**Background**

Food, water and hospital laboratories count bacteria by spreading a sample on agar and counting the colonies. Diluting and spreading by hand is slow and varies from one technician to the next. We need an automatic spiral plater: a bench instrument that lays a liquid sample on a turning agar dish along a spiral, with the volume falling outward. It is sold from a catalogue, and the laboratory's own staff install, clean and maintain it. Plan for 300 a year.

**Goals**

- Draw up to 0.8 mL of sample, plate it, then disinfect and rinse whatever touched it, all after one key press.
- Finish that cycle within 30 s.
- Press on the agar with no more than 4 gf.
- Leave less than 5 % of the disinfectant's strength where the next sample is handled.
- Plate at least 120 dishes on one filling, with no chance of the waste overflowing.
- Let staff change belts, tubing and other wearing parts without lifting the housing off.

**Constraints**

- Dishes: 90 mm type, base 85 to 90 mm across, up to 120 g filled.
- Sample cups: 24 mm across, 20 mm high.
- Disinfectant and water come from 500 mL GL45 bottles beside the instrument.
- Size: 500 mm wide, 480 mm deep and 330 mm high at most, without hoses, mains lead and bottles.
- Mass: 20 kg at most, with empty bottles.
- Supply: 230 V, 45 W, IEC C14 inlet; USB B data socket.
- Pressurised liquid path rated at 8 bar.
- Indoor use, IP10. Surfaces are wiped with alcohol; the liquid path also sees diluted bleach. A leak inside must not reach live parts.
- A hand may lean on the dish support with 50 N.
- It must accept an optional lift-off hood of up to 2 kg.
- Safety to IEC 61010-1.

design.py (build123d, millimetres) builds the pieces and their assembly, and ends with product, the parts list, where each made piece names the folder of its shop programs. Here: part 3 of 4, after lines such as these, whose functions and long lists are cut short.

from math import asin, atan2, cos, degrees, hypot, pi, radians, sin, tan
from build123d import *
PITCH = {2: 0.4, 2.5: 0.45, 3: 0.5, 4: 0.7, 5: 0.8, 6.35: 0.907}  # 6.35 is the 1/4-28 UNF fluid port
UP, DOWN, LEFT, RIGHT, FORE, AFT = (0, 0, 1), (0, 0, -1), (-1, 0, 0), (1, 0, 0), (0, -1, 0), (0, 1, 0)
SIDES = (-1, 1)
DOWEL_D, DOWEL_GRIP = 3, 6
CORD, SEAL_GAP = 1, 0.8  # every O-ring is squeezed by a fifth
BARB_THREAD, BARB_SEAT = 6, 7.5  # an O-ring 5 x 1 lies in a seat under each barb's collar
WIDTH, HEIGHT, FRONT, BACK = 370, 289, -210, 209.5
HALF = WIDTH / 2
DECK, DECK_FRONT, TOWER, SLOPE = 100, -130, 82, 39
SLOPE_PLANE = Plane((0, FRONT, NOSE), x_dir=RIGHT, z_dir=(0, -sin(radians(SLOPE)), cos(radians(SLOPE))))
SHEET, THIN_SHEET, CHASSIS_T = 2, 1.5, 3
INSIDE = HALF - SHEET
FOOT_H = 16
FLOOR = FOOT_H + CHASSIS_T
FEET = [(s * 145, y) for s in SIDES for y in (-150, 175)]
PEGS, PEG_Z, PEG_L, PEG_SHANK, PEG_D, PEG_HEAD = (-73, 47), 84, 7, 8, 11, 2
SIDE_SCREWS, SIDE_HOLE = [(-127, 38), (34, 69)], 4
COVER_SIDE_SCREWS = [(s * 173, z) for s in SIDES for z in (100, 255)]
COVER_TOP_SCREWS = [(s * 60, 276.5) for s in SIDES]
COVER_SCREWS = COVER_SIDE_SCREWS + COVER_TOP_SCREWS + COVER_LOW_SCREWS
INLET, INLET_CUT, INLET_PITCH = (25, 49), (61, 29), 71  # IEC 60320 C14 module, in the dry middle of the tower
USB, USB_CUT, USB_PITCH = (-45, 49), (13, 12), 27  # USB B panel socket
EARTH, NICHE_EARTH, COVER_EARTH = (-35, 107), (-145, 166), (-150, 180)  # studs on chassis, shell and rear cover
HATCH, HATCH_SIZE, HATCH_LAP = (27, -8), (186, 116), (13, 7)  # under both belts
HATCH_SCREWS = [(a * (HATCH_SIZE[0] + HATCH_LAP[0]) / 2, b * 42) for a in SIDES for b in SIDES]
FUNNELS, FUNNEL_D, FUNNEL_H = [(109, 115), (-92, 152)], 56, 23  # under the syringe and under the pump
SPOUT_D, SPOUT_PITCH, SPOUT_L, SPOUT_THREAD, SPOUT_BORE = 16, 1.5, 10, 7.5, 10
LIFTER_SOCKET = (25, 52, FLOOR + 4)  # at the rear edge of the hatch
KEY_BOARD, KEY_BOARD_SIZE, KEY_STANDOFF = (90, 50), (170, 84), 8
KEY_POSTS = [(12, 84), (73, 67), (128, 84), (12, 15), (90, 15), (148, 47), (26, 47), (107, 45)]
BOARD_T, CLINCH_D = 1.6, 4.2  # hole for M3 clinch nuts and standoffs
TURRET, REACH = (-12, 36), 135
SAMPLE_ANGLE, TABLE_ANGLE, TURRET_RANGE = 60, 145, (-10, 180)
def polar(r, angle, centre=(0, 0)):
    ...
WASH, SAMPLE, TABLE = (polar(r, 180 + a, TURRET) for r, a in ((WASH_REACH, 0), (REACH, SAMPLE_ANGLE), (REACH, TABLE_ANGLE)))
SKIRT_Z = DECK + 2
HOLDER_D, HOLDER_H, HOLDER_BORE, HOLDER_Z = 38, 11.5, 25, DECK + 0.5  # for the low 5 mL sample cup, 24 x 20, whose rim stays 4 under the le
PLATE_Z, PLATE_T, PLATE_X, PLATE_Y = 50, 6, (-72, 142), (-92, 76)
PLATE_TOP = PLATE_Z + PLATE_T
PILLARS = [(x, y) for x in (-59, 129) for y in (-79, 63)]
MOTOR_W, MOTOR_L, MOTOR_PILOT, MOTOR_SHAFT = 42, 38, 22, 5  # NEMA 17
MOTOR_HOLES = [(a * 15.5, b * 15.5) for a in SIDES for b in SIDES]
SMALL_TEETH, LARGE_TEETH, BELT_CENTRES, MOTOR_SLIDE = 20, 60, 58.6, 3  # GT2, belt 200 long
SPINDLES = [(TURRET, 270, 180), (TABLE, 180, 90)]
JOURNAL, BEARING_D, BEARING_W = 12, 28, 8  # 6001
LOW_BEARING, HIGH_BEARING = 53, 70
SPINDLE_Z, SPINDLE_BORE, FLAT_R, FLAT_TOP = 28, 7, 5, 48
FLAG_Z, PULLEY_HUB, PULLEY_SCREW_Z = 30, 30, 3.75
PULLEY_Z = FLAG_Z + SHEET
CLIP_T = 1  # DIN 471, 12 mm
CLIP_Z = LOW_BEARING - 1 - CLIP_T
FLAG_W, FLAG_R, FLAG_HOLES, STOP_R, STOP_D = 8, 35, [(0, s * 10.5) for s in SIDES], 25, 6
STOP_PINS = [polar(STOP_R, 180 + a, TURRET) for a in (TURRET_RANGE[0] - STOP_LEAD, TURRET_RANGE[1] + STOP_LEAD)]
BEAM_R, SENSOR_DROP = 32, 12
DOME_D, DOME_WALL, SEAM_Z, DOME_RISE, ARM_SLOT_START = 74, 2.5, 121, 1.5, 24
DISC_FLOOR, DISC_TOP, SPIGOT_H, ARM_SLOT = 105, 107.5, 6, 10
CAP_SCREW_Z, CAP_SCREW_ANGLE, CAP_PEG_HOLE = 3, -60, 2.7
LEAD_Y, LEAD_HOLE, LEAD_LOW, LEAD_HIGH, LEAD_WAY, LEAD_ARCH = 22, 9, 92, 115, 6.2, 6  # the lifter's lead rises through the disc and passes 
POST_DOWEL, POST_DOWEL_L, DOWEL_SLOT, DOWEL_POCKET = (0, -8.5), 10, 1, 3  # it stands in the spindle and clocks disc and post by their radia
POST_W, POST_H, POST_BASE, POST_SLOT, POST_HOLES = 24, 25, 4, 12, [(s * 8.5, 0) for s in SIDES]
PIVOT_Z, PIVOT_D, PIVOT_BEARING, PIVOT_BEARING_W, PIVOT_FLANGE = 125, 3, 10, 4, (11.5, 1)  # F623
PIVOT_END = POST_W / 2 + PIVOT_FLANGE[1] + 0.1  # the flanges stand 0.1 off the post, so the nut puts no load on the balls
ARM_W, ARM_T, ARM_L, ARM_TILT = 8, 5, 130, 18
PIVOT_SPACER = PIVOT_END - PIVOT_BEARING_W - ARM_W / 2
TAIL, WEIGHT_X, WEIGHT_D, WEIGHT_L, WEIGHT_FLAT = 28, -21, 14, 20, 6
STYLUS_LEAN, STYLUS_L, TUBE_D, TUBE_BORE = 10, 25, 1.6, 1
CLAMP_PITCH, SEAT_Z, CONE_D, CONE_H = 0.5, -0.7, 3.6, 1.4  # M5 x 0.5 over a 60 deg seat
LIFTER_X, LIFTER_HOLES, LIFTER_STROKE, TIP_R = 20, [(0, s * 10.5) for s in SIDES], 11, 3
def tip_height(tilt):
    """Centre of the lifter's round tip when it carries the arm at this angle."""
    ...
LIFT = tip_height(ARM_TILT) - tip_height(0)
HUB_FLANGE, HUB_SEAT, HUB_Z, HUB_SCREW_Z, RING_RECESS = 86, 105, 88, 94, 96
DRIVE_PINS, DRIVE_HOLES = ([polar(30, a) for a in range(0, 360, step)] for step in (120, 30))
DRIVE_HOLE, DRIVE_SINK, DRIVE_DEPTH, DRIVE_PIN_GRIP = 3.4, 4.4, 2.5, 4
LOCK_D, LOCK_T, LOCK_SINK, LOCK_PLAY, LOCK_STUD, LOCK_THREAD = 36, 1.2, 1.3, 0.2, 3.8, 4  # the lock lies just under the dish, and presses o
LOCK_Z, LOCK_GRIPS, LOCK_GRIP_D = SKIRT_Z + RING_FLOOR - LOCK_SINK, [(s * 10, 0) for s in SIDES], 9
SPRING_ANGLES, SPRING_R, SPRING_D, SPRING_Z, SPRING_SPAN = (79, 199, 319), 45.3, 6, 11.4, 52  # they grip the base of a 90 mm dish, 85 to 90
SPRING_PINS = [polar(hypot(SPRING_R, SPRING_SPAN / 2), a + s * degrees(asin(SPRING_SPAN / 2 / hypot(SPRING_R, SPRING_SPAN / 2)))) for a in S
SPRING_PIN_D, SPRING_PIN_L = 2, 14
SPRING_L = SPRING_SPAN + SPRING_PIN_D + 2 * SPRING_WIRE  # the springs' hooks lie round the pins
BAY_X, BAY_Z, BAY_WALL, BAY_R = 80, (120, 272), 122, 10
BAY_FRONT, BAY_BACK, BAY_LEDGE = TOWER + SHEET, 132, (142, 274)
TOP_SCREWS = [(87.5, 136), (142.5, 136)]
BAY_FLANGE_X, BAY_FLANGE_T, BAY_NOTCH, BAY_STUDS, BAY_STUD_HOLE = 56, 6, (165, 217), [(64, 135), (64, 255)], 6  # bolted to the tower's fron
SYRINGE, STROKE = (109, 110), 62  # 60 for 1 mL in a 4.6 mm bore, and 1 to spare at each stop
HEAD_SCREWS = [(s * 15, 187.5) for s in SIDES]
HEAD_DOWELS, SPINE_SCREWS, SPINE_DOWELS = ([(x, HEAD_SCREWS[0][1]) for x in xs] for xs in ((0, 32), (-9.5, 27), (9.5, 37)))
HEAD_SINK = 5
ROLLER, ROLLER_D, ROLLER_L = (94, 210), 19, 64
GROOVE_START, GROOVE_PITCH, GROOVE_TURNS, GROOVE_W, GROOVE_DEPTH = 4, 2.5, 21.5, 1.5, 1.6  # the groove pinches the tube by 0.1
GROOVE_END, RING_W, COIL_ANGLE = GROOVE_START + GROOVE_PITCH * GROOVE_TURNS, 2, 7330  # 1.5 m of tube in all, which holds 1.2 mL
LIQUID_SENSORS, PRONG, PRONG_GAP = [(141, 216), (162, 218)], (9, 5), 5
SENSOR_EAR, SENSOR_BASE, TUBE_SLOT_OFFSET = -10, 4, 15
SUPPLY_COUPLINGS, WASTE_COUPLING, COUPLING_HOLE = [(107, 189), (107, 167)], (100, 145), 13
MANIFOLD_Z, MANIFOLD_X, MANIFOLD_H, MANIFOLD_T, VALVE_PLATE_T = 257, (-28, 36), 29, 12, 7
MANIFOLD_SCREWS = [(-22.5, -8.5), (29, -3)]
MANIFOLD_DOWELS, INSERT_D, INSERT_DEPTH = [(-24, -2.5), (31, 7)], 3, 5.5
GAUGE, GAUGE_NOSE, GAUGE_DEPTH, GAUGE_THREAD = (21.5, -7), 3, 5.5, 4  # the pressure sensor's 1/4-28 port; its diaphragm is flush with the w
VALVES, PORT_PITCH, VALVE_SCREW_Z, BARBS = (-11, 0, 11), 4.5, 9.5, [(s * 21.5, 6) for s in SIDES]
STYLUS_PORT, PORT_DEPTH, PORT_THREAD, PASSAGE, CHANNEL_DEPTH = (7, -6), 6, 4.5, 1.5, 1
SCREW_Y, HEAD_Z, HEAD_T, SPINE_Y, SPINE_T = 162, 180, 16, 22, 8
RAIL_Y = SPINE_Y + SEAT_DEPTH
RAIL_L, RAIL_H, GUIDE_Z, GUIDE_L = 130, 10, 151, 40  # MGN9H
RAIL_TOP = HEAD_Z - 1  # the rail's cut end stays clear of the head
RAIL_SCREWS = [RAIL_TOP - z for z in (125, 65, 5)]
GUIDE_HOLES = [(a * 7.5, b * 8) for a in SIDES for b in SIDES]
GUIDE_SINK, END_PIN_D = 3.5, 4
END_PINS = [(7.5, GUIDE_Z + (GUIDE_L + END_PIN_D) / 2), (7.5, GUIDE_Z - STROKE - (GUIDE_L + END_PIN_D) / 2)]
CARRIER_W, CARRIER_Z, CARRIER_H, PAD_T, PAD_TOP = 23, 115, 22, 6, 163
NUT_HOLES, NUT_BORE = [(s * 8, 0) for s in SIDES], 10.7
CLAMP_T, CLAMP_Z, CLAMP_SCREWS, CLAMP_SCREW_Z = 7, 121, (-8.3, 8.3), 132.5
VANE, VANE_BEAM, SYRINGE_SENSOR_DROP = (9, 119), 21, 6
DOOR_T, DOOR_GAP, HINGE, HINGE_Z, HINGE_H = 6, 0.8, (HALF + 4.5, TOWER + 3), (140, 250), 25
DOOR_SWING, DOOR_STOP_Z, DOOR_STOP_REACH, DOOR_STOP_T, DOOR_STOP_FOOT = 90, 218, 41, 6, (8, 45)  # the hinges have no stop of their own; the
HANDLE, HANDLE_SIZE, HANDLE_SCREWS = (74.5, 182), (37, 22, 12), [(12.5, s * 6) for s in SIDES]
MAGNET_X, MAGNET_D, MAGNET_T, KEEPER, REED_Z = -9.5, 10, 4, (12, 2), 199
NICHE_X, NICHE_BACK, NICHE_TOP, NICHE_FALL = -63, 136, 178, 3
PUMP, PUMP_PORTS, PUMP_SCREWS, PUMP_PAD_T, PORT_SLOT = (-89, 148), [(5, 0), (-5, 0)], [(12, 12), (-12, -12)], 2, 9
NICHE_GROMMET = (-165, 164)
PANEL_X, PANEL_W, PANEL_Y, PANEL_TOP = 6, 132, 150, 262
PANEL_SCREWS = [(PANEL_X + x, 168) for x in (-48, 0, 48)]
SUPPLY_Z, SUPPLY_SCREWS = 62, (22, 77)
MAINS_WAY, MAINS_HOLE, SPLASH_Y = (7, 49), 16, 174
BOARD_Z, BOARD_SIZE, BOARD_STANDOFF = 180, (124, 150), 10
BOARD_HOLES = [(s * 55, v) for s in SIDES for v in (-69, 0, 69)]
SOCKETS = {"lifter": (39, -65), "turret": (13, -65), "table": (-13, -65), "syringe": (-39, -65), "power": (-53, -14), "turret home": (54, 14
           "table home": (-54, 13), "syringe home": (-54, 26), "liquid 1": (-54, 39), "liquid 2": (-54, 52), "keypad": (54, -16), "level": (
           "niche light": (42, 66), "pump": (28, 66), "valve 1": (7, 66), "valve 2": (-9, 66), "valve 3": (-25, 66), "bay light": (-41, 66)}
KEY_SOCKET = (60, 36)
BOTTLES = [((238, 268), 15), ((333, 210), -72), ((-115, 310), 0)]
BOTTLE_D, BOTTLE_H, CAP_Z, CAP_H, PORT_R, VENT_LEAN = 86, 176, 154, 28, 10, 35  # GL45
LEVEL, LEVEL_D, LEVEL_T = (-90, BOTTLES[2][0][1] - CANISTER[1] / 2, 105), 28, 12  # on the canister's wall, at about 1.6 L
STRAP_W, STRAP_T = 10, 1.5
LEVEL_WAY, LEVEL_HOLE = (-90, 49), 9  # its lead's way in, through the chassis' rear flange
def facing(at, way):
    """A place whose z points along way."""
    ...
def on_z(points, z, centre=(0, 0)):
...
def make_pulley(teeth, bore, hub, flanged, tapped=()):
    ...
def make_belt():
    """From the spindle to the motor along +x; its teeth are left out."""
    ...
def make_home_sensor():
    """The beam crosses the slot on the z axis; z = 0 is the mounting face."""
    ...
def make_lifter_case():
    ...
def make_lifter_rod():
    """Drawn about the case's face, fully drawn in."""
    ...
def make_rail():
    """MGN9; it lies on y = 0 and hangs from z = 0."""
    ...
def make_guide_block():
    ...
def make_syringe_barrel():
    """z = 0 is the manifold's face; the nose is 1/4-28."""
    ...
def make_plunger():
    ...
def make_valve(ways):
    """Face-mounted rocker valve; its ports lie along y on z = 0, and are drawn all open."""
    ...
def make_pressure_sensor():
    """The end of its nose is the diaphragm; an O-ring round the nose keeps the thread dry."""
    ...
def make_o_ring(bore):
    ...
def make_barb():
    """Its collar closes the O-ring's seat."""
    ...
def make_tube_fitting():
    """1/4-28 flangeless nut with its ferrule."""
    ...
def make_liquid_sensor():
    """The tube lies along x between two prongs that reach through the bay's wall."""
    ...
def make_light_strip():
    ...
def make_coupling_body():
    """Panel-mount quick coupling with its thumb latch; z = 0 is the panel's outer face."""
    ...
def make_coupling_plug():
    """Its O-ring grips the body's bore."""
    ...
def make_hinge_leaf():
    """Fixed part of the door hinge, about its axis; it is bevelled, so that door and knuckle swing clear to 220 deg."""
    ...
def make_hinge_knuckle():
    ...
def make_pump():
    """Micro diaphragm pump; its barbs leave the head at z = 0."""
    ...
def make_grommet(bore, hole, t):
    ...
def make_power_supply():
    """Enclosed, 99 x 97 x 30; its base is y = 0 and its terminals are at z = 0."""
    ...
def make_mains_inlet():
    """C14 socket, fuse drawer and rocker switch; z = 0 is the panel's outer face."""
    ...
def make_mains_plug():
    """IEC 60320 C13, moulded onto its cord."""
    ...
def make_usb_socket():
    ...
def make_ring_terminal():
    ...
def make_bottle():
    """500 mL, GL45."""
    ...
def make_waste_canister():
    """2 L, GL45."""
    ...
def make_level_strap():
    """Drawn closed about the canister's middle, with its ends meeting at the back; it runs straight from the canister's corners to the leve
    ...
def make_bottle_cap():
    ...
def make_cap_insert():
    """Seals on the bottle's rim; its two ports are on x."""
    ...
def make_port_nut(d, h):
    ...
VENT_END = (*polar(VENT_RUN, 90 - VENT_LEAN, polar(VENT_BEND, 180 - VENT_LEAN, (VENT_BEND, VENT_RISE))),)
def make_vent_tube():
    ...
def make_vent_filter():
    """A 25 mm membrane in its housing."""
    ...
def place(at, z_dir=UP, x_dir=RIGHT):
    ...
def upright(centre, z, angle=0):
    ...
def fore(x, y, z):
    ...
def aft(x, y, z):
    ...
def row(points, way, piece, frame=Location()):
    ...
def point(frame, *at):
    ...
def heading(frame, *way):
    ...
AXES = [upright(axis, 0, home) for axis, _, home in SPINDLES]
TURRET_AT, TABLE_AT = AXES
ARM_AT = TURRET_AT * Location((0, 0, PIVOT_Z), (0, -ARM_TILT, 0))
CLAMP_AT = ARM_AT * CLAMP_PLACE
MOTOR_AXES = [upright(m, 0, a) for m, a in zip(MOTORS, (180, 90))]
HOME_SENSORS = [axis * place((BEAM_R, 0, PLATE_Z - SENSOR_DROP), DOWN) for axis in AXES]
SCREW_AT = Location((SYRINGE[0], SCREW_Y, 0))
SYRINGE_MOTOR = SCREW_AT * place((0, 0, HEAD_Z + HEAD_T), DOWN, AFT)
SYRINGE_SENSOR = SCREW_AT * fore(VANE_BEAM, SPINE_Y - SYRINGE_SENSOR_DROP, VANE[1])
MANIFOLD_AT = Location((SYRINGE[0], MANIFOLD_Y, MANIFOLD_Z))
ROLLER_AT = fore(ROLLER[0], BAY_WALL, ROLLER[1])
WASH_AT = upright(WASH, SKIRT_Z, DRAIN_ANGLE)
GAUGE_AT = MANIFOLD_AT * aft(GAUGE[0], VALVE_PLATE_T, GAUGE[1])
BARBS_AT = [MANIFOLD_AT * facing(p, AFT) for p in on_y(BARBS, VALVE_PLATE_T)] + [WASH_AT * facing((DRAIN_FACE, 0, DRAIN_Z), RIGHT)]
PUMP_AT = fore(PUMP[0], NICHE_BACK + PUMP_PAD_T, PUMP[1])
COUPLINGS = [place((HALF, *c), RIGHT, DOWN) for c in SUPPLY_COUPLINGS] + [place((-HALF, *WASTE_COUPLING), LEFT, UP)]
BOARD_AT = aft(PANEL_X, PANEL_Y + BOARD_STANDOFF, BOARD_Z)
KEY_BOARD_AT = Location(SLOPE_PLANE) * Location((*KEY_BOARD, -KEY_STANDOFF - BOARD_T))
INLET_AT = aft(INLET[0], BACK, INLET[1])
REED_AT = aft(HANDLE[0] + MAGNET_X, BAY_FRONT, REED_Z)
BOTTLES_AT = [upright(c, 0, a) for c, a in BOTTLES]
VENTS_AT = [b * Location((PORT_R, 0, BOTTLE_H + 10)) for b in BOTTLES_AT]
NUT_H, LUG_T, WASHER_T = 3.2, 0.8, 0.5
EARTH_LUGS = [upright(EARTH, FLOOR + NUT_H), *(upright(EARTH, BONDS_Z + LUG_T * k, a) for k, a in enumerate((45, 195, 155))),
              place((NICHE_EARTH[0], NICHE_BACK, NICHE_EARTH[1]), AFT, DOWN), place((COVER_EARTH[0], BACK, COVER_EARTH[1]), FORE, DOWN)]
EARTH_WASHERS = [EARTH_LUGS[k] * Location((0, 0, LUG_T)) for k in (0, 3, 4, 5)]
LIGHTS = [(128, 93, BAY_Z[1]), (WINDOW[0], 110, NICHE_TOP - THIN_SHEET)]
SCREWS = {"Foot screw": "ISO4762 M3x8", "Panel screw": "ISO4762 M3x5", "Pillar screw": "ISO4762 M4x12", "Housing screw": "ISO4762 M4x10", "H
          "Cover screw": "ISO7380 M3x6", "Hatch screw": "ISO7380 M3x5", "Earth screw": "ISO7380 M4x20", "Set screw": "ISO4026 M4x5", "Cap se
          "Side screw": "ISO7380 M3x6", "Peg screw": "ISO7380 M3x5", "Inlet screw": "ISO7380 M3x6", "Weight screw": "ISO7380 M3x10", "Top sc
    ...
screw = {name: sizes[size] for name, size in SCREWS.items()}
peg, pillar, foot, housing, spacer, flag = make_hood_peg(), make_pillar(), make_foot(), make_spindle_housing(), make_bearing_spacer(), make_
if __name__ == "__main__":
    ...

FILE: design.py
    outer, inner, pivot_outer, pivot_inner = make_ring(17.7, BEARING_D, BEARING_W, 0.3), make_ring(JOURNAL, 17.1, BEARING_W, 0.3), make_pivot_bearing(), make_ring(PIVOT_D, 5.2, PIVOT_BEARING_W, 0.1)
    bore_clip, shaft_clip, wave = make_circlip(24.4, 29.4, 1.2), make_circlip(11.5, 16, CLIP_T), make_ring(12.2, 16.5, 1)
    large_pulley, small_pulley, belt = make_pulley(LARGE_TEETH, JOURNAL, PULLEY_HUB, False, FLAG_HOLES), make_pulley(SMALL_TEETH, MOTOR_SHAFT, 16, True), make_belt()
    motor, rotor, home_sensor, liquid_sensor, light = make_motor_case(), make_motor_rotor(), make_home_sensor(), make_liquid_sensor(), make_light_strip()
    long_spacer, short_spacer, stop_pin = make_ring(3.2, 6, SENSOR_DROP), make_ring(3.2, 6, SYRINGE_SENSOR_DROP), make_ring(0, STOP_D, 28, 0.6)
    pivot_spacer, spring, spring_pin, end_pin, magnet = make_pivot_spacer(), make_dish_spring(), make_ring(0, SPRING_PIN_D, SPRING_PIN_L, 0.2), make_ring(0, END_PIN_D, 14, 0.4), make_ring(0, MAGNET_D, MAGNET_T, 0.15)
    spring_washer, toothed_washer, small_nut, earth_stud = make_ring(4.3, 9, 1), make_ring(4.3, 8, WASHER_T), make_nut(3, 5.5, 2.4), make_clinch_stud(4, 8)
    key_standoff, board_standoff, nut, lug = make_ring(3, CLINCH_D, KEY_STANDOFF), make_ring(3, CLINCH_D, BOARD_STANDOFF), make_nut(4, 7, NUT_H), make_ring_terminal()
    head_dowel, funnel_nut = make_ring(0, DOWEL_D, 2 * DOWEL_GRIP, 0.3), make_nut(SPOUT_D, 22, 5)
    shut_off, barb, barb_seal, leaf, knuckle = make_valve(2), make_barb(), make_o_ring(5), make_hinge_leaf(), make_hinge_knuckle()
    coupling, coupling_plug, coupling_nut = make_coupling_body(), make_coupling_plug(), make_nut(12.7, 16, 3)
    bottle, cap, insert, blue_nut, red_nut, vent_tube, vent = make_bottle(), make_bottle_cap(), make_cap_insert(), make_port_nut(17, 29), make_port_nut(19, 17), make_vent_tube(), make_vent_filter()
    bearings = [axis * Location((0, 0, z)) for axis in AXES for z in (HIGH_BEARING, LOW_BEARING)]
    pivots = [TURRET_AT * facing((0, s * PIVOT_END, PIVOT_Z), (0, s, 0)) for s in SIDES]
    wall_places = [(s, y) for s in SIDES for y in PEGS]
    spring_places = [TABLE_AT * Location((0, 0, SKIRT_Z + SPRING_Z), (0, 0, a)) * facing((SPRING_R, -SPRING_L / 2, 0), AFT) for a in SPRING_ANGLES]
    barrel_at = Location((*SYRINGE, MANIFOLD_Z - MANIFOLD_H / 2))
    assembly = Compound(children=[
        Location() * make_chassis(),  # Chassis-1
        Location() * make_top_shell(),  # Top shell-1
        Location() * make_side_wall(),  # Side wall-1
        Location() * make_pump_niche(),  # Pump niche-1
        Location() * make_niche_end(),  # Niche end-1
        Location((0, BACK, 0)) * make_rear_cover(),  # Rear cover-1
        *row(on_y(COVER_SCREWS, BACK + THIN_SHEET), AFT, screw["Cover screw"]),  # Cover screw
        *row(on_y(COVER_SIDE_SCREWS + COVER_TOP_SCREWS, BACK - SHEET), FORE, make_clinch_nut()),  # Clinch nut
        upright(HATCH, FOOT_H - THIN_SHEET) * make_belt_cover(),  # Belt cover-1
        *row(on_z(HATCH_SCREWS, FOOT_H - THIN_SHEET, HATCH), DOWN, screw["Hatch screw"]),  # Hatch screw
        *row(on_z(FUNNELS, FLOOR), UP, make_drip_funnel()),  # Drip funnel
        *row(on_z(FUNNELS, FOOT_H), DOWN, funnel_nut),  # Funnel nut
        aft(*LIFTER_SOCKET) * make_lifter_socket(),  # Lifter socket-1
        fore(*LIFTER_SOCKET) * make_lifter_plug(),  # Lifter plug-1
        *[facing((s * HALF, y, z), (s, 0, 0)) * screw["Side screw"] for s in SIDES for y, z in SIDE_SCREWS],  # Side screw
        *[facing((s * HALF, y, PEG_Z), (s, 0, 0)) * peg for s, y in wall_places],  # Hood peg
        *[facing((s * INSIDE, y, PEG_Z), (-s, 0, 0)) * screw["Peg screw"] for s, y in wall_places],  # Peg screw
        *row(on_z(FEET, FOOT_H), UP, foot),  # Foot
        *row(on_z(FEET, FOOT_H - 4), DOWN, screw["Foot screw"]),  # Foot screw
        Location(SLOPE_PLANE) * make_keypad_film(),  # Keypad film-1
        KEY_BOARD_AT * make_keypad_board(),  # Keypad board-1
        *row(on_slope(KEY_POSTS), SLOPE_IN, key_standoff),  # Keypad standoff
        Location() * make_electronics_panel(),  # Electronics panel-1
        aft(MAINS_WAY[0], PANEL_Y, MAINS_WAY[1]) * make_grommet(12, MAINS_HOLE, SHEET),  # Mains grommet-1
        *row(on_z(PANEL_SCREWS, FLOOR + SHEET), UP, screw["Panel screw"]),  # Panel screw
        *row(on_y(BOARD_POSTS, PANEL_Y), AFT, board_standoff),  # Board standoff
        BOARD_AT * make_main_board(),  # Main board-1
        *row(on_z(BOARD_HOLES, BOARD_T), UP, screw["Board screw"], BOARD_AT) + row(on_slope(KEY_POSTS, KEY_STANDOFF + BOARD_T), SLOPE_IN, screw["Board screw"]),  # Board screw
        Location((PANEL_X, PANEL_Y, SUPPLY_Z)) * make_power_supply(),  # Power supply-1
        *row([(PANEL_X, PANEL_Y + SHEET, SUPPLY_Z + z) for z in SUPPLY_SCREWS], AFT, screw["Supply screw"]),  # Supply screw
        INLET_AT * make_mains_inlet(),  # Mains inlet-1
        INLET_AT * Location((17, 0, 3)) * make_mains_plug(),  # Mains plug-1
        aft(USB[0], BACK - CHASSIS_T, USB[1]) * make_usb_socket(),  # USB socket-1
        fore(LEVEL_WAY[0], BACK, LEVEL_WAY[1]) * make_grommet(LEAD_WAY, LEVEL_HOLE, CHASSIS_T),  # Level grommet-1
        *row(on_y(INLET_SCREWS, BACK + 3) + on_y(USB_SCREWS, BACK), AFT, screw["Inlet screw"]),  # Inlet screw
        facing((*EARTH, FOOT_H), DOWN) * screw["Earth screw"],  # Earth screw-1
        *[at * Location((0, 0, -THIN_SHEET)) * earth_stud for at in EARTH_LUGS[4:]],  # Earth stud
        *[at * nut for at in [upright(EARTH, FLOOR)] + [washer * Location((0, 0, WASHER_T)) for washer in EARTH_WASHERS]],  # Earth nut
        *[at * toothed_washer for at in EARTH_WASHERS],  # Toothed washer
        *[at * lug for at in EARTH_LUGS],  # Earth terminal
        *row(on_z(PILLARS, FLOOR), UP, pillar),  # Pillar
        *row(on_z(PILLARS, PLATE_TOP), UP, screw["Pillar screw"]),  # Pillar screw
        Location((0, 0, PLATE_Z)) * make_drive_plate(),  # Drive plate-1
        *[upright(axis, PLATE_Z) * housing for axis in (TURRET, TABLE)],  # Spindle housing
        *row(on_z(HOUSING_SCREWS, PLATE_TOP + 5), UP, screw["Housing screw"]) + row(on_z(PILLARS, FOOT_H), DOWN, screw["Housing screw"]),  # Housing screw
        *[at * outer for at in bearings],  # Spindle bearing outer
        *[at * inner for at in bearings],  # Spindle bearing inner
        *[axis * Location((0, 0, LOW_BEARING + BEARING_W)) * spacer for axis in AXES],  # Bearing spacer
        *[axis * Location((0, 0, LOW_BEARING - 1.2)) * bore_clip for axis in AXES],  # Housing circlip
        TURRET_AT * Location((0, 0, SPINDLE_Z)) * make_turret_spindle(),  # Turret spindle-1
        TURRET_AT * Location((0, LEAD_Y, DISC_FLOOR)) * make_grommet(LEAD_WAY, LEAD_HOLE, DISC_TOP - DISC_FLOOR),  # Lead grommet-1
        TABLE_AT * Location((0, 0, SPINDLE_Z)) * make_table_spindle(),  # Turntable spindle-1
        *[axis * Location((0, 0, LOW_BEARING - 1)) * wave for axis in AXES],  # Wave spring
        *[axis * Location((0, 0, CLIP_Z)) * shaft_clip for axis in AXES],  # Spindle circlip
        *[axis * Location((0, 0, FLAG_Z)) * flag for axis in AXES],  # Home flag
        *[at for axis in AXES for at in row(on_z(FLAG_HOLES, FLAG_Z), DOWN, screw["Flag screw"], axis)],  # Flag screw
        *[axis * Location((0, 0, PULLEY_Z)) * large_pulley for axis in AXES],  # Spindle pulley
        *[axis * Location((0, 0, PULLEY_Z)) * small_pulley for axis in MOTOR_AXES],  # Motor pulley
        *[axis * facing((r + 5, 0, z), RIGHT) * screw["Set screw"] for axes, r, z in ((AXES, FLAT_R, PULLEY_Z + PULLEY_SCREW_Z), (MOTOR_AXES, 2, PULLEY_Z + PULLEY_SCREW_Z), ([TABLE_AT], FLAT_R, HUB_SCREW_Z)) for axis in axes],  # Set screw
        *[upright(axis, PULLEY_Z + 8.5, a) * belt for axis, a, _ in SPINDLES],  # Belt
        *[axis * place((0, 0, PLATE_TOP), DOWN) * motor for axis in MOTOR_AXES],  # Stepper motor
        *[axis * place((0, 0, PLATE_TOP), DOWN) * rotor for axis in MOTOR_AXES],  # Stepper rotor
        *row([p for m in MOTORS for p in on_z(MOTOR_HOLES, PLATE_Z, m)], DOWN, screw["Motor screw"]),  # Motor screw
        *row(on_z(STOP_PINS, PLATE_TOP), DOWN, stop_pin),  # Stop pin
        *[at * home_sensor for at in HOME_SENSORS + [SYRINGE_SENSOR]],  # Home sensor
        *row(on_z(HOME_SENSOR_HOLES, PLATE_Z), DOWN, long_spacer),  # Long spacer
        *row(on_z(HOME_SENSOR_HOLES, PLATE_Z - SENSOR_DROP - 3), DOWN, screw["Home sensor screw"]),  # Home sensor screw
        TURRET_AT * Location((0, 0, SKIRT_Z)) * make_turret_disc(),  # Turret disc-1
        TURRET_AT * Location((0, 0, SEAM_Z)) * make_turret_cap(),  # Turret cap-1
        TURRET_AT * upright((0, 0), SEAM_Z + CAP_SCREW_Z, CAP_SCREW_ANGLE) * facing((DOME_D / 2 - 0.1, 0, 0), RIGHT) * screw["Cap set screw"],  # Cap set screw-1
        TURRET_AT * Location((0, 0, DISC_TOP)) * make_pivot_post(),  # Pivot post-1
        TURRET_AT * Location((*POST_DOWEL, DISC_FLOOR - POST_DOWEL_L / 2)) * make_ring(0, DOWEL_D, POST_DOWEL_L, 0.3),  # Post dowel-1
        *row(on_z(POST_HOLES, DISC_TOP + POST_BASE), UP, screw["Post screw"], TURRET_AT),  # Post screw
        *[at * pivot_outer for at in pivots],  # Pivot bearing outer
        *[at * Location((0, 0, -PIVOT_BEARING_W)) * pivot_inner for at in pivots],  # Pivot bearing inner
        *[ARM_AT * facing((0, s * y, 0), (0, s, 0)) * pivot_spacer for s, y in ((-1, ARM_W / 2), (1, ARM_W / 2), (-1, PIVOT_END))],  # Pivot spacer
        ARM_AT * facing((0, PIVOT_END, 0), AFT) * make_shoulder_screw(),  # Pivot pin-1
        ARM_AT * facing((0, -PIVOT_END - PIVOT_SPACER, 0), FORE) * make_nut(2.5, 5, 2),  # Pivot nut-1
        TURRET_AT * Location((LIFTER_X, 0, DISC_FLOOR)) * make_lifter_case(),  # Lifter motor-1
        TURRET_AT * Location((LIFTER_X, 0, DISC_FLOOR + LIFT)) * make_lifter_rod(),  # Lifter rod-1
        TURRET_AT * Location((LIFTER_X, 0, tip_height(ARM_TILT))) * make_lifter_tip(),  # Lifter tip-1
        *row(on_z(LIFTER_HOLES, DISC_TOP, (LIFTER_X, 0)), UP, screw["Lifter screw"], TURRET_AT),  # Lifter screw
        ARM_AT * make_arm(),  # Arm-1
        ARM_AT * fore(WEIGHT_X, 0, ARM_T / 2 + WEIGHT_FLAT) * make_counterweight(),  # Counterweight-1
        ARM_AT * facing((WEIGHT_X, 0, -ARM_T / 2), DOWN) * screw["Weight screw"],  # Weight screw-1
        CLAMP_AT * Location((0, 0, SEAT_Z)) * make_ferrule(),  # Ferrule-1
        CLAMP_AT * Location((0, 0, SEAT_Z + 1.2)) * make_clamp_screw(),  # Clamp screw-1
        CLAMP_AT * Location((0, 0, -STYLUS_L)) * make_stylus(),  # Stylus-1
        TABLE_AT * Location((0, 0, HUB_Z)) * make_table_hub(),  # Turntable hub-1
        *row(on_z(DRIVE_PINS, HUB_SEAT - DRIVE_PIN_GRIP), UP, make_ring(0, DOWEL_D, 6, 0.3), TABLE_AT),  # Drive pin

        TABLE_AT * Location((0, 0, SKIRT_Z)) * make_dish_ring(),  # Dish ring-1
        TABLE_AT * Location((0, 0, LOCK_Z)) * make_ring_lock(),  # Ring lock-1
        *[at * spring for at in spring_places],  # Dish spring
        *row(on_z(SPRING_PINS, SKIRT_Z), UP, spring_pin, TABLE_AT),  # Spring pin
        WASH_AT * make_wash_station(),  # Wash station-1
        upright(SAMPLE, HOLDER_Z) * make_sample_holder(),  # Sample holder-1
        Location() * make_bay_block(),  # Bay block-1
        *row(on_z(TOP_SCREWS, HEIGHT), UP, screw["Top screw"]),  # Top screw
        *row(on_y(BAY_STUDS, BAY_FRONT), AFT, make_weld_stud()),  # Bay stud
        *row(on_y(BAY_STUDS, BAY_FRONT + BAY_FLANGE_T + 1), AFT, nut),  # Bay nut
        Location() * make_valve_tray(),  # Valve tray-1
        MANIFOLD_AT * make_manifold_body(),  # Manifold body-1
        MANIFOLD_AT * make_manifold_plate(),  # Manifold plate-1
        *row(on_y(MANIFOLD_DOWELS, VALVE_PLATE_T + DOWEL_GRIP), FORE, make_ring(0, DOWEL_D, 16, 0.3), MANIFOLD_AT),  # Manifold dowel
        *row(on_y(MANIFOLD_SCREWS, -MANIFOLD_T), FORE, make_ring(3.2, 7, WASHER_T), MANIFOLD_AT),  # Manifold washer
        *row(on_y(MANIFOLD_SCREWS, -MANIFOLD_T - WASHER_T), FORE, screw["Manifold screw"], MANIFOLD_AT),  # Manifold screw
        *row(on_y(VALVE_SCREWS, VALVE_PLATE_T), AFT, make_insert(), MANIFOLD_AT),  # Valve insert
        GAUGE_AT * make_pressure_sensor(),  # Pressure sensor-1
        GAUGE_AT * Location((0, 0, SEAL_GAP / 2 - GAUGE_DEPTH)) * make_o_ring(GAUGE_NOSE),  # Sensor O-ring-1
        MANIFOLD_AT * aft(0, VALVE_PLATE_T, 0) * make_valve(3),  # Changeover valve-1
        *[MANIFOLD_AT * aft(x, VALVE_PLATE_T, 0) * shut_off for x in VALVES if x],  # Shut-off valve
        *row(on_y(VALVE_SCREWS, VALVE_PLATE_T + 11), AFT, screw["Valve screw"], MANIFOLD_AT),  # Valve screw
        *[at * barb for at in BARBS_AT],  # Barb
        *[at * Location((0, 0, -SEAL_GAP / 2)) * barb_seal for at in BARBS_AT],  # Barb O-ring
        MANIFOLD_AT * fore(STYLUS_PORT[0], -MANIFOLD_T, STYLUS_PORT[1]) * make_tube_fitting(),  # Tube fitting-1
        barrel_at * make_syringe_barrel(),  # Syringe barrel-1
        barrel_at * make_plunger(),  # Syringe plunger-1
        ROLLER_AT * make_tube_roller(),  # Tube roller-1
        ROLLER_AT * Location((0, 0, 10)) * make_stud(4, 20),  # Roller stud-1
        *[fore(x, BAY_BACK, z) * Rotation(0, 0, 45) * liquid_sensor for x, z in LIQUID_SENSORS],  # Liquid sensor
        *row(on_y(LIQUID_SENSOR_SCREWS, BAY_BACK + SENSOR_BASE), AFT, screw["Liquid sensor screw"]),  # Liquid sensor screw
        *[Location(p) * light for p in LIGHTS],  # LED strip
        SCREW_AT * Location((0, 0, HEAD_Z)) * make_syringe_head(),  # Syringe head-1
        SCREW_AT * Location((0, SPINE_Y, 0)) * make_syringe_spine(),  # Syringe spine-1
        *row(on_y(HEAD_DOWELS, BAY_BACK + DOWEL_GRIP, (SYRINGE[0], 0)), FORE, head_dowel) + row(on_y(SPINE_DOWELS, SPINE_Y - DOWEL_GRIP), AFT, head_dowel, SCREW_AT),  # Head dowel
        *row(on_y(HEAD_SCREWS, BAY_WALL + HEAD_SINK, (SYRINGE[0], 0)), FORE, spring_washer) + row(on_y(BAY_STUDS, BAY_FRONT + BAY_FLANGE_T), AFT, spring_washer),  # Spring washer
        *row(on_y(HEAD_SCREWS, BAY_WALL + HEAD_SINK - 1, (SYRINGE[0], 0)), FORE, screw["Head screw"]),  # Head screw
        *row(on_y(SPINE_SCREWS, SPINE_Y + SPINE_T), AFT, screw["Spine screw"], SCREW_AT),  # Spine screw
        SYRINGE_MOTOR * motor,  # Syringe motor-1
        SYRINGE_MOTOR * make_lead_screw(),  # Lead screw-1
        SCREW_AT * Location((0, 0, CARRIER_Z + CARRIER_H)) * make_lead_nut(),  # Lead nut-1
        *row(on_z(MOTOR_HOLES, HEAD_Z), DOWN, screw["Syringe motor screw"], SCREW_AT),  # Syringe motor screw
        *row(on_z(NUT_HOLES, CARRIER_Z), DOWN, screw["Nut screw"], SCREW_AT),  # Nut screw
        SCREW_AT * Location((0, RAIL_Y, RAIL_TOP)) * make_rail(),  # Guide rail-1
        SCREW_AT * Location((0, RAIL_Y, GUIDE_Z)) * make_guide_block(),  # Guide block-1
        *row([(0, RAIL_Y - 3, z) for z in RAIL_SCREWS], FORE, screw["Rail screw"], SCREW_AT),  # Rail screw
        *row(on_y(END_PINS, SPINE_Y + SPINE_T), FORE, end_pin, SCREW_AT),  # End pin
        SCREW_AT * Location((0, 0, CARRIER_Z)) * make_plunger_carrier(),  # Plunger carrier-1
        *row(on_y(GUIDE_HOLES, RAIL_Y - RAIL_H - PAD_T + GUIDE_SINK, (0, GUIDE_Z)), FORE, screw["Guide screw"], SCREW_AT),  # Guide screw
        SCREW_AT * facing((CARRIER_W / 2 - 6, *VANE), RIGHT) * make_ring(0, 3, 18, 0.3),  # Vane pin-1
        upright(SYRINGE, CLAMP_Z) * make_plunger_clamp(),  # Plunger clamp-1
        *row([(SYRINGE[0] + x, SYRINGE[1] - CLAMP_T, CLAMP_SCREW_Z) for x in CLAMP_SCREWS], FORE, screw["Plunger screw"]),  # Plunger screw
        *row(on_y(SYRINGE_SENSOR_HOLES, SPINE_Y), FORE, short_spacer, SCREW_AT),  # Short spacer
        *row(on_y(SYRINGE_SENSOR_HOLES, SPINE_Y - SYRINGE_SENSOR_DROP - 3), FORE, screw["Syringe sensor screw"], SCREW_AT),  # Syringe sensor screw
        Location((0, TOWER, 0)) * make_door(),  # Door-1
        fore(HANDLE[0], TOWER, HANDLE[1]) * make_door_handle(),  # Door handle-1
        *row(on_y(HANDLE_SCREWS, TOWER + DOOR_T, HANDLE), AFT, screw["Handle screw"]),  # Handle screw
        aft(HANDLE[0] + MAGNET_X, TOWER - MAGNET_T, HANDLE[1]) * magnet,  # Door magnet-1
        aft(HANDLE[0] + MAGNET_X, BAY_FRONT, HANDLE[1]) * make_ring(0, *KEEPER),  # Door keeper-1
        REED_AT * make_reed_switch(),  # Door switch-1
        *[upright(HINGE, z) * leaf for z in HINGE_Z],  # Hinge leaf
        *[upright(HINGE, z) * knuckle for z in HINGE_Z],  # Hinge knuckle
        upright(HINGE, DOOR_STOP_Z) * make_door_stop(),  # Door stop-1
        *row(on_x(HINGE_SCREWS, HALF + 5), RIGHT, screw["Hinge screw"]),  # Hinge screw
        *row(on_x(HINGE_SCREWS, INSIDE), LEFT, small_nut),  # Hinge nut
        *row(on_x(DOOR_SCREWS, HALF + 6), RIGHT, screw["Door screw"]),  # Door screw
        PUMP_AT * make_pump(),  # Drain pump-1
        PUMP_AT * make_pump_pad(),  # Pump pad-1
        *row(on_y(PUMP_SCREWS, NICHE_BACK - THIN_SHEET, PUMP), FORE, screw["Pump screw"]),  # Pump screw
        fore(NICHE_GROMMET[0], NICHE_BACK, NICHE_GROMMET[1]) * make_grommet(4.5, 8, THIN_SHEET),  # Grommet-1
        *[at * coupling for at in COUPLINGS],  # Coupling body
        *[at * coupling_plug for at in COUPLINGS],  # Coupling plug
        *[at * Location((0, 0, -SHEET - 3)) * coupling_nut for at in COUPLINGS],  # Coupling nut
        *[at * bottle for at in BOTTLES_AT[:2]],  # Bottle
        BOTTLES_AT[2] * make_waste_canister(),  # Waste canister-1
        fore(*LEVEL) * make_ring(0, LEVEL_D, LEVEL_T, 0.5),  # Level switch-1
        upright(BOTTLES[2][0], LEVEL[2] - STRAP_W / 2) * make_level_strap(),  # Level strap-1
        *[at * Location((0, 0, CAP_Z)) * cap for at in BOTTLES_AT],  # Bottle cap
        *[at * Location((0, 0, BOTTLE_H)) * insert for at in BOTTLES_AT],  # Cap insert
        *[at * Location((-PORT_R, 0, BOTTLE_H + 8.5)) * blue_nut for at in BOTTLES_AT],  # Tube port nut
        *[at * Location((PORT_R, 0, BOTTLE_H + 8.5)) * red_nut for at in BOTTLES_AT],  # Vent port nut
        *[at * vent_tube for at in VENTS_AT],  # Vent tube
        *[at * Location((VENT_END[0], 0, VENT_END[1]), (0, VENT_LEAN, 0)) * vent for at in VENTS_AT],  # Vent filter
    ])


    # ------------------------------------------------------------ product
    def n(name, *numbers):
        """Copies by number; one number counts up from 1."""
        return [f"{name}-{k}" for k in (numbers if len(numbers) > 1 else range(1, numbers[0] + 1))]

    def made(material, finish, name, **more):
        return {name: {"folder": name.lower().replace(" ", "_"), "material": material, "finish": finish, **more}}

    def bought(name, what, finish, grams, material=None, **more):
        return {name: {"bought": what, "finish": finish, "grams": grams, **({"material": material} if material else {}), **more}}

    def threads(d, points, way, depth, male=False, pitch=None):
        return [{"male": male, "d": d, "pitch": pitch or PITCH[d], "from": list(p), "to": list(Vector(p) + Vector(way) * depth)} for p in points]

    def put(copies, way=None, travel=40, **more):
        return {"put": copies if isinstance(copies, list) else [copies], **({"from": list(way), "travel": travel} if way else {}), **more}

    def lead(d, finish, *corners, bodies=()):
        """A wire or tube through corners, each rounded to more than three diameters."""
        points, through = [Vector(c) for c in corners], []
        ways = [(b - a).normalized() for a, b in zip(points, points[1:])]
        for k, p in enumerate(points):
            a, b = ways[max(k - 1, 0)], ways[min(k, len(ways) - 1)]
            cut = 3.15 * d * tan(radians(a.get_angle(b)) / 2)
            body = bodies[k] if k < len(bodies) else "frame"
            through += [[body, list(p - a * cut), list(a)], [body, list(p + b * cut), list(b)]] if cut > 0.1 else [[body, list(p), list(a)]]
        return {"d": d, "finish": finish, "through": through}

    def twin(d, colour, *corners, bodies=()):
        """Out and return side by side; on a stepper motor each is one phase's twisted pair."""
        last = len(corners) - 1
        along = {0: Vector(corners[1]) - Vector(corners[0]), last: Vector(corners[last]) - Vector(corners[last - 1])}
        aside = [Vector(1, 1, 1) * d / 2] * len(corners)
        for k, way in along.items():
            aside[k] -= aside[k].project_to_line(way)
        return [lead(d, finish, *(Vector(c) + a * s for c, a in zip(corners, aside)), bodies=bodies) for s, finish in zip(SIDES, (f"{colour} plastic", black))]

    def flowing(first, *points, last):
        """Points of a hose that hangs free, each heading from the one before to the one after."""
        points = [Vector(p) for p in points]
        ways = [Vector(first), *((b - p).normalized() + (p - a).normalized() for a, p, b in zip(points, points[1:], points[2:])), Vector(last)]
        return [["frame", list(p), list(w.normalized())] for p, w in zip(points, ways)]

    def to_socket(name, lane):
        x, y, z = point(BOARD_AT, *SOCKETS[name], BOARD_T + 7)
        return [(x, lane, z), (x, y, z)]

    def into_bottle(k, foot):
        """Down through the cap's tube port, to the bottom or just below the neck."""
        at = BOTTLES_AT[k]
        neck = [["frame", point(at, -PORT_R, 0, z), DOWN] for z in (BOTTLE_H + 38, BOTTLE_H - 20)]
        return neck + (flowing(DOWN, point(at, -PORT_R, 0, 140), point(at, *foot[0], 75), point(at, *foot[1], 10), last=heading(at, foot[1][0] - foot[0][0], foot[1][1] - foot[0][1], -25)) if foot else [])

    def supply_tube(k):
        """From the coupling, between the prongs of its sensor, through the wall and to its barb."""
        (y, z), centre, barb_x, lane = SUPPLY_COUPLINGS[k], LIQUID_SENSORS[k], SYRINGE[0] + BARBS[k][0], (178, 152)[k]
        knee, (wall_x, wall_z), top, front = polar(-12, 45, centre), polar(17.2, 45, centre), MANIFOLD_Z + BARBS[k][1], BAY_WALL - 4
        return lead(4, "white silicone", (HALF - 21, y, z), (knee[0] - k * 12, y, z), (knee[0] - k * 12, front, knee[1] - k * 12), (wall_x, front, wall_z), (wall_x, lane, wall_z), (wall_x, lane, top), (barb_x, lane, top), (barb_x, BAY_WALL + 9, top))

    coil_r = ROLLER_D / 2 - GROOVE_DEPTH + TUBE_D / 2 + 0.05
    coil = [["frame", point(ROLLER_AT, *polar(coil_r, -a), GROOVE_START + GROOVE_PITCH * a / 360), heading(ROLLER_AT, *polar(1, -a - 90), GROOVE_PITCH / (2 * pi * coil_r))]
            for a in (*range(0, COIL_ANGLE, 90), COIL_ANGLE)]
    valve_z, motor_z, socket_x = MANIFOLD_Z - 4, PLATE_TOP + MOTOR_L - 5, {name: PANEL_X - u for name, (u, v) in SOCKETS.items()}
    socket_z = {name: BOARD_Z + v for name, (u, v) in SOCKETS.items()}
    terminal = lambda x: [(PANEL_X + x, PANEL_Y - 24, SUPPLY_Z + 13)]
    inlet_tag = lambda x, z: (INLET[0] + x, BACK - 32, z)
    key_plug, (plug_x, plug_y, plug_z) = point(KEY_BOARD_AT, *KEY_SOCKET, -7), LIFTER_SOCKET
    steel, alu, white, black = "stainless steel 304", "aluminium 6061-T6", "white plastic", "black plastic"
    stepper, screw_motor = "NEMA 17 stepper motor 0.36 N m 1.2 A, 38 long", "NEMA 17 stepper motor 0.36 N m 1.2 A with lead screw Tr8x2 and nut"
    lifter, guide, syringe = "captive stepper linear actuator 15 mm, 7 N, 0.2 A, with home switch", "profile rail MGN9 x 130 with block MGN9H", "glass syringe 1 mL, 60 mm stroke, PTFE plunger tip, 1/4-28"
    pivot_bearing, lifter_connector = "flanged ball bearing F623ZZ, stainless", "miniature round connector, 6 ways, 1 A, keyed"
    hinge, quick, port_cap = "polyamide door hinge 25 mm, opens 220 deg", "quick coupling 3.2 mm, panel mount, with hose plug", "GL45 screw cap with two tube ports"

    product = {
        "name": "Automatic spiral plater",
        "yearly": 300,
        "pieces": {
            **made(steel, "polished stainless steel", "Top shell"), **made(steel, "polished stainless steel", "Side wall"), **made(steel, "stainless steel", "Pump niche"),
            **made(steel, "stainless steel", "Chassis"), **made(steel, "stainless steel", "Rear cover"), **made(steel, "stainless steel", "Belt cover"),
            **made(steel, "stainless steel", "Niche end"), **made(steel, "stainless steel", "Electronics panel"), **made(steel, "stainless steel", "Home flag"),
            **made("stainless steel 303", "stainless steel", "Hood peg"), **made("stainless steel 303", "stainless steel", "Turret spindle"), **made("stainless steel 303", "stainless steel", "Turntable spindle"),
            **made("stainless steel 303", "stainless steel", "Ring lock", threads=threads(4, [(0, 0, -LOCK_STUD)], UP, LOCK_STUD, True)),
            **{k: v for name in ("Drive plate", "Pillar", "Spindle housing", "Bearing spacer", "Turret disc", "Turret cap", "Pivot post", "Turntable hub", "Dish ring", "Syringe head", "Syringe spine", "Door stop")
               for k, v in made(alu, "aluminium", name).items()},
            **made(alu, "black anodised", "Arm", threads=threads(5, [point(CLAMP_PLACE, 0, 0, 2.5)], heading(CLAMP_PLACE, *DOWN), 2.4, pitch=CLAMP_PITCH)),
            **made(alu, "black anodised", "Plunger carrier"), **made(alu, "black anodised", "Plunger clamp"),
            **made("brass C360", "brass", "Counterweight"), **made("brass C360", "brass", "Pivot spacer"), **made(steel, "stainless steel", "Dish spring", flexible=True),
            **made("acetal (POM)", white, "Lifter tip"), **made("PTFE", white, "Ferrule", flexible=True), **made("PTFE", white, "Wash station"), **made("acetal (POM)", white, "Sample holder"),
            **made("acetal (POM)", white, "Clamp screw", threads=threads(5, [(0, 0, 0)], UP, 2, True, CLAMP_PITCH)),
            **made("PVC", white, "Bay block"), **made("acetal (POM)", white, "Tube roller"), **made("PVC", black, "Door handle"), **made("PVC", white, "Valve tray"),
            **made("PVC", white, "Drip funnel", threads=threads(SPOUT_D, [(0, 0, -SPOUT_L)], UP, SPOUT_THREAD, True, SPOUT_PITCH)),
            **made("copolyester", "clear", "Manifold body"), **made("copolyester", "clear", "Manifold plate"), **made("PC", "clear", "Door"),
            **made("PET", "#3cb54a plastic", "Keypad film", flexible=True), **made("rubber EPDM", "black rubber", "Pump pad"), **made("FR4", "green", "Main board"), **made("FR4", "green", "Keypad board"),
            **{name: {"bought": size, "finish": "stainless steel"} for name, size in SCREWS.items()},
            **{name: {"bought": size} for name, size in {
                "Spindle bearing outer": "BEARING 6001", "Spindle bearing inner": "BEARING 6001", "Head dowel": "ISO2338 3x12", "Manifold dowel": "ISO2338 3x16",
                "Stop pin": "ISO2338 6x28", "Post dowel": "ISO2338 3x10", "Drive pin": "ISO2338 3x6", "Spring pin": "ISO2338 2x14", "End pin": "ISO2338 4x14", "Vane pin": "ISO2338 3x18",
                "Keypad standoff": "STANDOFF M3x8", "Board standoff": "STANDOFF M3x10", "Earth nut": "ISO4032 M4", "Earth stud": "STUD M4x8", "Clinch nut": "CLINCH M3",
                "Hinge nut": "ISO4032 M3", "Bay nut": "ISO4032 M4", "Pivot nut": "ISO4032 M2.5", "Manifold washer": "ISO7089 M3", "Valve insert": "INSERT M2x4",
                "Roller stud": "ROD M4x20", "Door magnet": "MAGNET 10x4"}.items()},
            **bought("Pivot bearing outer", pivot_bearing, "stainless steel", 1.3), **bought("Pivot bearing inner", pivot_bearing, "stainless steel", 0.5),
            **bought("Pivot pin", "shoulder screw 3 f9 x 30, M2.5, hardened stainless steel", "steel", 2, threads=threads(2.5, [(0, 0, -30)], DOWN, 5, True)),
            **bought("Bay stud", "weld stud ISO 13918 PT M4 x 12, A2", "stainless steel", 1.2, steel, threads=threads(4, [(0, 0, 1.5)], UP, 10.5, True)),
            **bought("Funnel nut", "polyamide locknut M16 x 1.5", "light grey plastic", 1.2, threads=threads(SPOUT_D, [(0, 0, 0)], UP, 5, pitch=SPOUT_PITCH)),
            **bought("Door keeper", "self-adhesive steel disc 12 x 2, zinc plated", "zinc steel", 1.8), **bought("Door switch", "reed switch in a self-adhesive case, normally open, 10 to 15 AT", black, 1),
            **bought("Foot", "rubber foot 25 x 16 with steel washer", "black rubber", 8),
            **bought("Housing circlip", "circlip DIN 472 28x1.2", "blackened steel", 1.8), **bought("Spindle circlip", "circlip DIN 471 12x1", "blackened steel", 0.5, flexible=True),
            **bought("Wave spring", "wave spring washer 12.2 x 16.5, free height 1.8, 30 N at 1 mm", "steel", 0.3, flexible=True),
            **bought("Spring washer", "conical spring washer DIN 6796 M4", "steel", 0.4), **bought("Toothed washer", "toothed lock washer DIN 6797 M4", "stainless steel", 0.1),
            **bought("Lifter plug", f"cable plug of a {lifter_connector}", black, 1), **bought("Lifter socket", f"socket of a {lifter_connector}, on a self-adhesive base", black, 2),
            **bought("Spindle pulley", "GT2 pulley, 60 teeth, no flanges, bore 12, hub with two M3 side holes", "aluminium", 34,
                     threads=threads(4, [(PULLEY_HUB / 2, 0, PULLEY_SCREW_Z)], LEFT, (PULLEY_HUB - JOURNAL) / 2) + threads(3, on_z(FLAG_HOLES, 0), UP, 6)),
            **bought("Motor pulley", "GT2 pulley, 20 teeth, bore 5", "aluminium", 6, threads=threads(4, [(8, 0, PULLEY_SCREW_Z)], LEFT, 5.5)),
            **bought("Belt", "GT2 toothed belt 200 x 6", "black rubber", 2, "rubber"),
            **bought("Stepper motor", stepper, "black paint", 205, threads=threads(3, on_z(MOTOR_HOLES, 0), DOWN, 4.5)), **bought("Stepper rotor", stepper, "steel", 80),
            **bought("Syringe motor", screw_motor, "black paint", 205, threads=threads(3, on_z(MOTOR_HOLES, 0), DOWN, 4.5)), **bought("Lead screw", screw_motor, "steel", 125),
            **bought("Lead nut", screw_motor, "brass", 9, threads=threads(3, on_z(NUT_HOLES, 0), UP, 4)),
            **bought("Lifter motor", lifter, "steel", 22, threads=threads(2, on_z(LIFTER_HOLES, 0), DOWN, 3)),
            **bought("Lifter rod", lifter, "steel", 2, threads=threads(2, [(0, 0, tip_height(0) - 4 - DISC_FLOOR)], UP, 3, True)),
            **bought("Guide rail", guide, "steel", 49), **bought("Guide block", guide, "steel", 26, threads=threads(3, on_y(GUIDE_HOLES, -RAIL_H), AFT, 3)),
            **bought("Home sensor", "slotted optical home switch, 5 mm gap, 5 V", black, 4), **bought("Liquid sensor", "optical liquid sensor for 4 mm tube, 5 V", black, 4),
            **bought("Long spacer", "aluminium spacer 3.2 x 6 x 12", "aluminium", 0.7), **bought("Short spacer", "aluminium spacer 3.2 x 6 x 6", "aluminium", 0.3),
            **bought("Syringe barrel", syringe, "clear", 11, "glass", threads=threads(6.35, [(0, 0, 0)], UP, 4, True)), **bought("Syringe plunger", syringe, "dark grey paint", 7),
            **bought("Stylus", "PTFE tube 1.6 x 1.0, free end of the sample line", white, 0.1, "PTFE"),
            **bought("Changeover valve", "3/2 rocker solenoid valve, PEEK and EPDM, 8 bar, 24 V 2 W", black, 30), **bought("Shut-off valve", "2/2 rocker solenoid valve, PEEK and EPDM, 8 bar, 24 V 2 W", black, 30),
            **bought("Pressure sensor", "flush-diaphragm pressure sensor 1/4-28, stainless steel 316, -1 to 10 bar, 5 V, 0.5 to 4.5 V out", "stainless steel", 6, threads=threads(6.35, [(0, 0, 0)], DOWN, GAUGE_THREAD - 0.5, True)),
            **bought("Barb", "hose barb M5 with collar, polypropylene", white, 0.3, threads=threads(5, [(0, 0, -SEAL_GAP)], DOWN, BARB_THREAD - SEAL_GAP, True)),
            **{name: {"bought": size, "finish": "black rubber", "material": "rubber EPDM"} for name, size in (("Barb O-ring", "ORING 5x1"), ("Sensor O-ring", "ORING 3x1"))},
            **bought("Tube fitting", "flangeless tube fitting 1/4-28, PEEK", black, 0.6, threads=threads(6.35, [(0, 0, 0)], DOWN, 4, True)),
            **bought("Drain pump", "micro diaphragm pump 24 V 4 W, brushless, 0.1 L/min", "light grey plastic", 75, threads=threads(3, on_z(PUMP_SCREWS, 0), DOWN, 7)),
            **bought("LED strip", "self-adhesive LED strip 24 V 0.5 W, 75 long", white, 1), **bought("Grommet", "rubber grommet 8 x 4.5", "black rubber", 0.4, "rubber"),
            **bought("Lead grommet", "rubber grommet 9 x 6.2", "black rubber", 0.4, "rubber"),
            **bought("Mains grommet", "rubber grommet 16 x 12", "black rubber", 1, "rubber"),
            **bought("Level grommet", "rubber grommet 9 x 6.2", "black rubber", 0.5, "rubber"),
            **bought("Level strap", "rubber strap 10 x 1.5 with buckle, for 0.5 m round", "black rubber", 9, "rubber"),
            **bought("Level switch", "capacitive level switch 28 x 12 for plastic walls, 5 V, on while dry, lead with in-line plug", black, 12),
            **bought("Coupling body", quick, "chrome", 20, threads=threads(12.7, [(0, 0, 0)], DOWN, 12, True, 1.058)),
            **bought("Coupling plug", quick, "#e6dfb4 plastic", 3, "acetal (POM)"), **bought("Coupling nut", "panel nut 1/2-24", "#e6dfb4 plastic", 1, threads=threads(12.7, [(0, 0, 0)], UP, 3, pitch=1.058)),
            **bought("Hinge leaf", hinge, black, 5), **bought("Hinge knuckle", hinge, black, 1),
            **bought("Power supply", "enclosed power supply 100-240 V to 24 V 3.2 A, covered terminals", "aluminium", 250, threads=threads(3, [(0, 0, z) for z in SUPPLY_SCREWS], FORE, 5)),
            **bought("Mains inlet", "IEC C14 inlet with two-pole switch and two fuses 5 x 20 T 1.6 A, insulated terminals", black, 45), **bought("Mains plug", "IEC C13 plug of the mains lead", black, 35),
            **bought("USB socket", "USB B panel socket with lead", black, 15, threads=threads(3, [(s * USB_PITCH / 2, 0, 0) for s in SIDES], DOWN, 8)),
            **bought("Earth terminal", "crimp ring terminal M4", "brass", 1),
            **bought("Bottle", "laboratory bottle 500 mL, GL45", "clear", 300, "glass", threads=threads(45, [(0, 0, CAP_Z)], UP, BOTTLE_H - CAP_Z, True, 4)),
            **bought("Waste canister", "HDPE canister 2 L, GL45", white, 160, "HDPE", threads=threads(45, [(0, 0, CAP_Z)], UP, BOTTLE_H - CAP_Z, True, 4)),
            **bought("Bottle cap", port_cap, "#1f3fc8 plastic", 17, threads=threads(45, [(0, 0, 0)], UP, BOTTLE_H - CAP_Z, pitch=4)), **bought("Cap insert", port_cap, "#ece8dc plastic", 10, threads=threads(12, [(s * PORT_R, 0, 8.5) for s in SIDES], UP, 10, True, 2)),
            **bought("Tube port nut", port_cap, "#1f3fc8 plastic", 4, threads=threads(12, [(0, 0, 0)], UP, 10, pitch=2)), **bought("Vent port nut", port_cap, "#c8102e plastic", 3, threads=threads(12, [(0, 0, 0)], UP, 10, pitch=2)),
            **bought("Vent tube", "silicone tube 6.3 x 3.7", white, 1, "silicone"), **bought("Vent filter", "PTFE vent filter 25 mm, 0.2 um", white, 3),
        },
        "bodies": {
            "frame": ["Chassis-1"],
            "turret": ["Turret spindle-1", "Post dowel-1", "Lead grommet-1", *n("Spindle bearing inner", 1, 2), "Wave spring-1", "Spindle circlip-1", "Home flag-1", *n("Flag screw", 1, 2), "Spindle pulley-1", "Set screw-1", "Turret disc-1", "Turret cap-1",
                       "Cap set screw-1", "Pivot post-1", *n("Post screw", 2), *n("Pivot bearing outer", 2), "Lifter motor-1", *n("Lifter screw", 2)],
            "lifter": ["Lifter rod-1", "Lifter tip-1"],
            "arm": ["Arm-1", "Pivot pin-1", "Pivot nut-1", *n("Pivot bearing inner", 2), *n("Pivot spacer", 3), "Counterweight-1", "Weight screw-1", "Ferrule-1", "Clamp screw-1", "Stylus-1"],
            "turntable": ["Turntable spindle-1", *n("Spindle bearing inner", 3, 4), "Wave spring-2", "Spindle circlip-2", "Home flag-2", *n("Flag screw", 3, 4), "Spindle pulley-2", *n("Set screw", 2, 5), "Turntable hub-1",
                          *n("Drive pin", 3), "Dish ring-1", "Ring lock-1", *n("Dish spring", 3), *n("Spring pin", 6)],
            "turret rotor": ["Stepper rotor-1", "Motor pulley-1", "Set screw-3"],
            "turntable rotor": ["Stepper rotor-2", "Motor pulley-2", "Set screw-4"],
            "plunger": ["Plunger carrier-1", "Guide block-1", *n("Guide screw", 4), "Lead nut-1", *n("Nut screw", 2), "Vane pin-1", "Plunger clamp-1", *n("Plunger screw", 2), "Syringe plunger-1"],
            "lead screw": ["Lead screw-1"],
            "door": ["Door-1", "Door handle-1", *n("Handle screw", 2), "Door magnet-1", *n("Hinge knuckle", 2), *n("Door screw", 4)],
        },
        "joins": [
            # TIG seams fill the vee of the broken edges, and are ground flush and polished; those of the niche are unbroken, so that nothing drains inward
            ["Side wall-1", "Top shell-1", "weld"], *(["Pump niche-1", c, "weld"] for c in ("Top shell-1", "Side wall-1", "Niche end-1")), ["Niche end-1", "Top shell-1", "weld"],
            # Discharge-welded studs, which leave no mark on the polished side; the manifold's halves are pinned by their dowel holes in a press, and bonded by heat without glue
            *([c, "Top shell-1", "weld"] for c in n("Bay stud", 2)), ["Manifold plate-1", "Manifold body-1", "weld"], *([c, "Manifold plate-1", "press"] for c in n("Valve insert", len(VALVE_SCREWS))),
            # Self-clinching nuts, studs and standoffs, in the hardened grade for stainless sheet
            *([f"Clinch nut-{k}", "Side wall-1" if k <= len(COVER_SIDE_SCREWS) else "Top shell-1", "press"] for k in range(1, 7)), ["Earth stud-1", "Pump niche-1", "press"], ["Earth stud-2", "Rear cover-1", "press"],
            *([c, "Top shell-1", "press"] for c in n("Keypad standoff", len(KEY_POSTS))), *([c, "Electronics panel-1", "press"] for c in n("Board standoff", len(BOARD_HOLES))),
            ["Keypad film-1", "Top shell-1", "glue"], ["Valve tray-1", "Bay block-1", "glue"], ["LED strip-1", "Bay block-1", "glue"], ["LED strip-2", "Pump niche-1", "glue"], ["Lifter socket-1", "Chassis-1", "glue"],
            ["Door magnet-1", "Door handle-1", "glue"], ["Door keeper-1", "Top shell-1", "glue"], ["Door switch-1", "Top shell-1", "glue"], ["Mains plug-1", "Mains inlet-1", "press"], ["Lifter plug-1", "Lifter socket-1", "press"],
            ["Level grommet-1", "Chassis-1", "snap"], ["Level strap-1", "Waste canister-1", "press"], ["Level switch-1", "Level strap-1", "glue"],
            ["Grommet-1", "Pump niche-1", "snap"], ["Lead grommet-1", "Turret disc-1", "snap"], ["Mains grommet-1", "Electronics panel-1", "snap"],
            # These inner rings are pressed up to their shoulders; the wave springs preload the lower bearings against them
            ["Spindle bearing inner-1", "Turret spindle-1", "press"], ["Spindle bearing inner-3", "Turntable spindle-1", "press"],
            ["Spindle circlip-1", "Turret spindle-1", "snap"], ["Spindle circlip-2", "Turntable spindle-1", "snap"],
            *([f"Housing circlip-{k}", f"Spindle housing-{k}", "snap"] for k in (1, 2)),
            *([c, "Drive plate-1", "press"] for c in n("Stop pin", 2)), *([c, "Syringe spine-1", "press"] for c in n("End pin", 2)), ["Vane pin-1", "Plunger carrier-1", "press"], ["Post dowel-1", "Turret spindle-1", "press"],
            *([c, "Syringe head-1", "press"] for c in n("Head dowel", 4)), *([c, "Bay block-1", "press"] for c in n("Manifold dowel", 2)),
            ["Stylus-1", "Ferrule-1", "clamp"],
            *([c, "Turntable hub-1", "press"] for c in n("Drive pin", 3)), ["Dish ring-1", "Turntable hub-1", "rests"], *([c, "Dish ring-1", "press"] for c in n("Spring pin", 6)),
            *([f"Coupling plug-{k}", f"Coupling body-{k}", "press"] for k in (1, 2, 3)),
            ["Wash station-1", "Top shell-1", "rests"], ["Sample holder-1", "Top shell-1", "rests"],
            *([f"Vent tube-{k}", f"{other}-{k}", "press"] for k in (1, 2, 3) for other in ("Vent port nut", "Vent filter")),
        ],
        "joints": [
            {"name": "turret", "type": "hinge", "on": "frame", "moves": "turret", "at": [*TURRET, DECK], "axis": UP, "range": TURRET_RANGE},
            {"name": "lift", "type": "slide", "on": "turret", "moves": "lifter", "at": point(TURRET_AT, LIFTER_X, 0, DISC_TOP), "axis": UP, "range": [-LIFT, LIFTER_STROKE - LIFT]},
            {"name": "tilt", "type": "hinge", "on": "turret", "moves": "arm", "at": [*TURRET, PIVOT_Z], "axis": AFT, "range": [-ARM_TILT, 31 - ARM_TILT]},
            {"name": "turntable", "type": "hinge", "on": "frame", "moves": "turntable", "at": [*TABLE, DECK], "axis": UP},
            {"name": "syringe", "type": "slide", "on": "frame", "moves": "plunger", "at": [SYRINGE[0], SCREW_Y + RAIL_Y - 4, GUIDE_Z], "axis": DOWN, "range": [0, STROKE]},
            {"name": "turret rotor", "type": "hinge", "on": "frame", "moves": "turret rotor", "at": [*MOTORS[0], PLATE_TOP], "axis": UP},
            {"name": "turntable rotor", "type": "hinge", "on": "frame", "moves": "turntable rotor", "at": [*MOTORS[1], PLATE_TOP], "axis": UP},
            {"name": "lead screw", "type": "hinge", "on": "frame", "moves": "lead screw", "at": [SYRINGE[0], SCREW_Y, HEAD_Z + HEAD_T], "axis": UP},
            # Open, the door swings free; shut, its magnet holds it on the keeper with about 4 N
            {"name": "door", "type": "hinge", "on": "frame", "moves": "door", "at": [*HINGE, sum(HINGE_Z) / 2], "axis": UP, "range": [0, DOOR_SWING], "holds_by": "hand"},
        ],
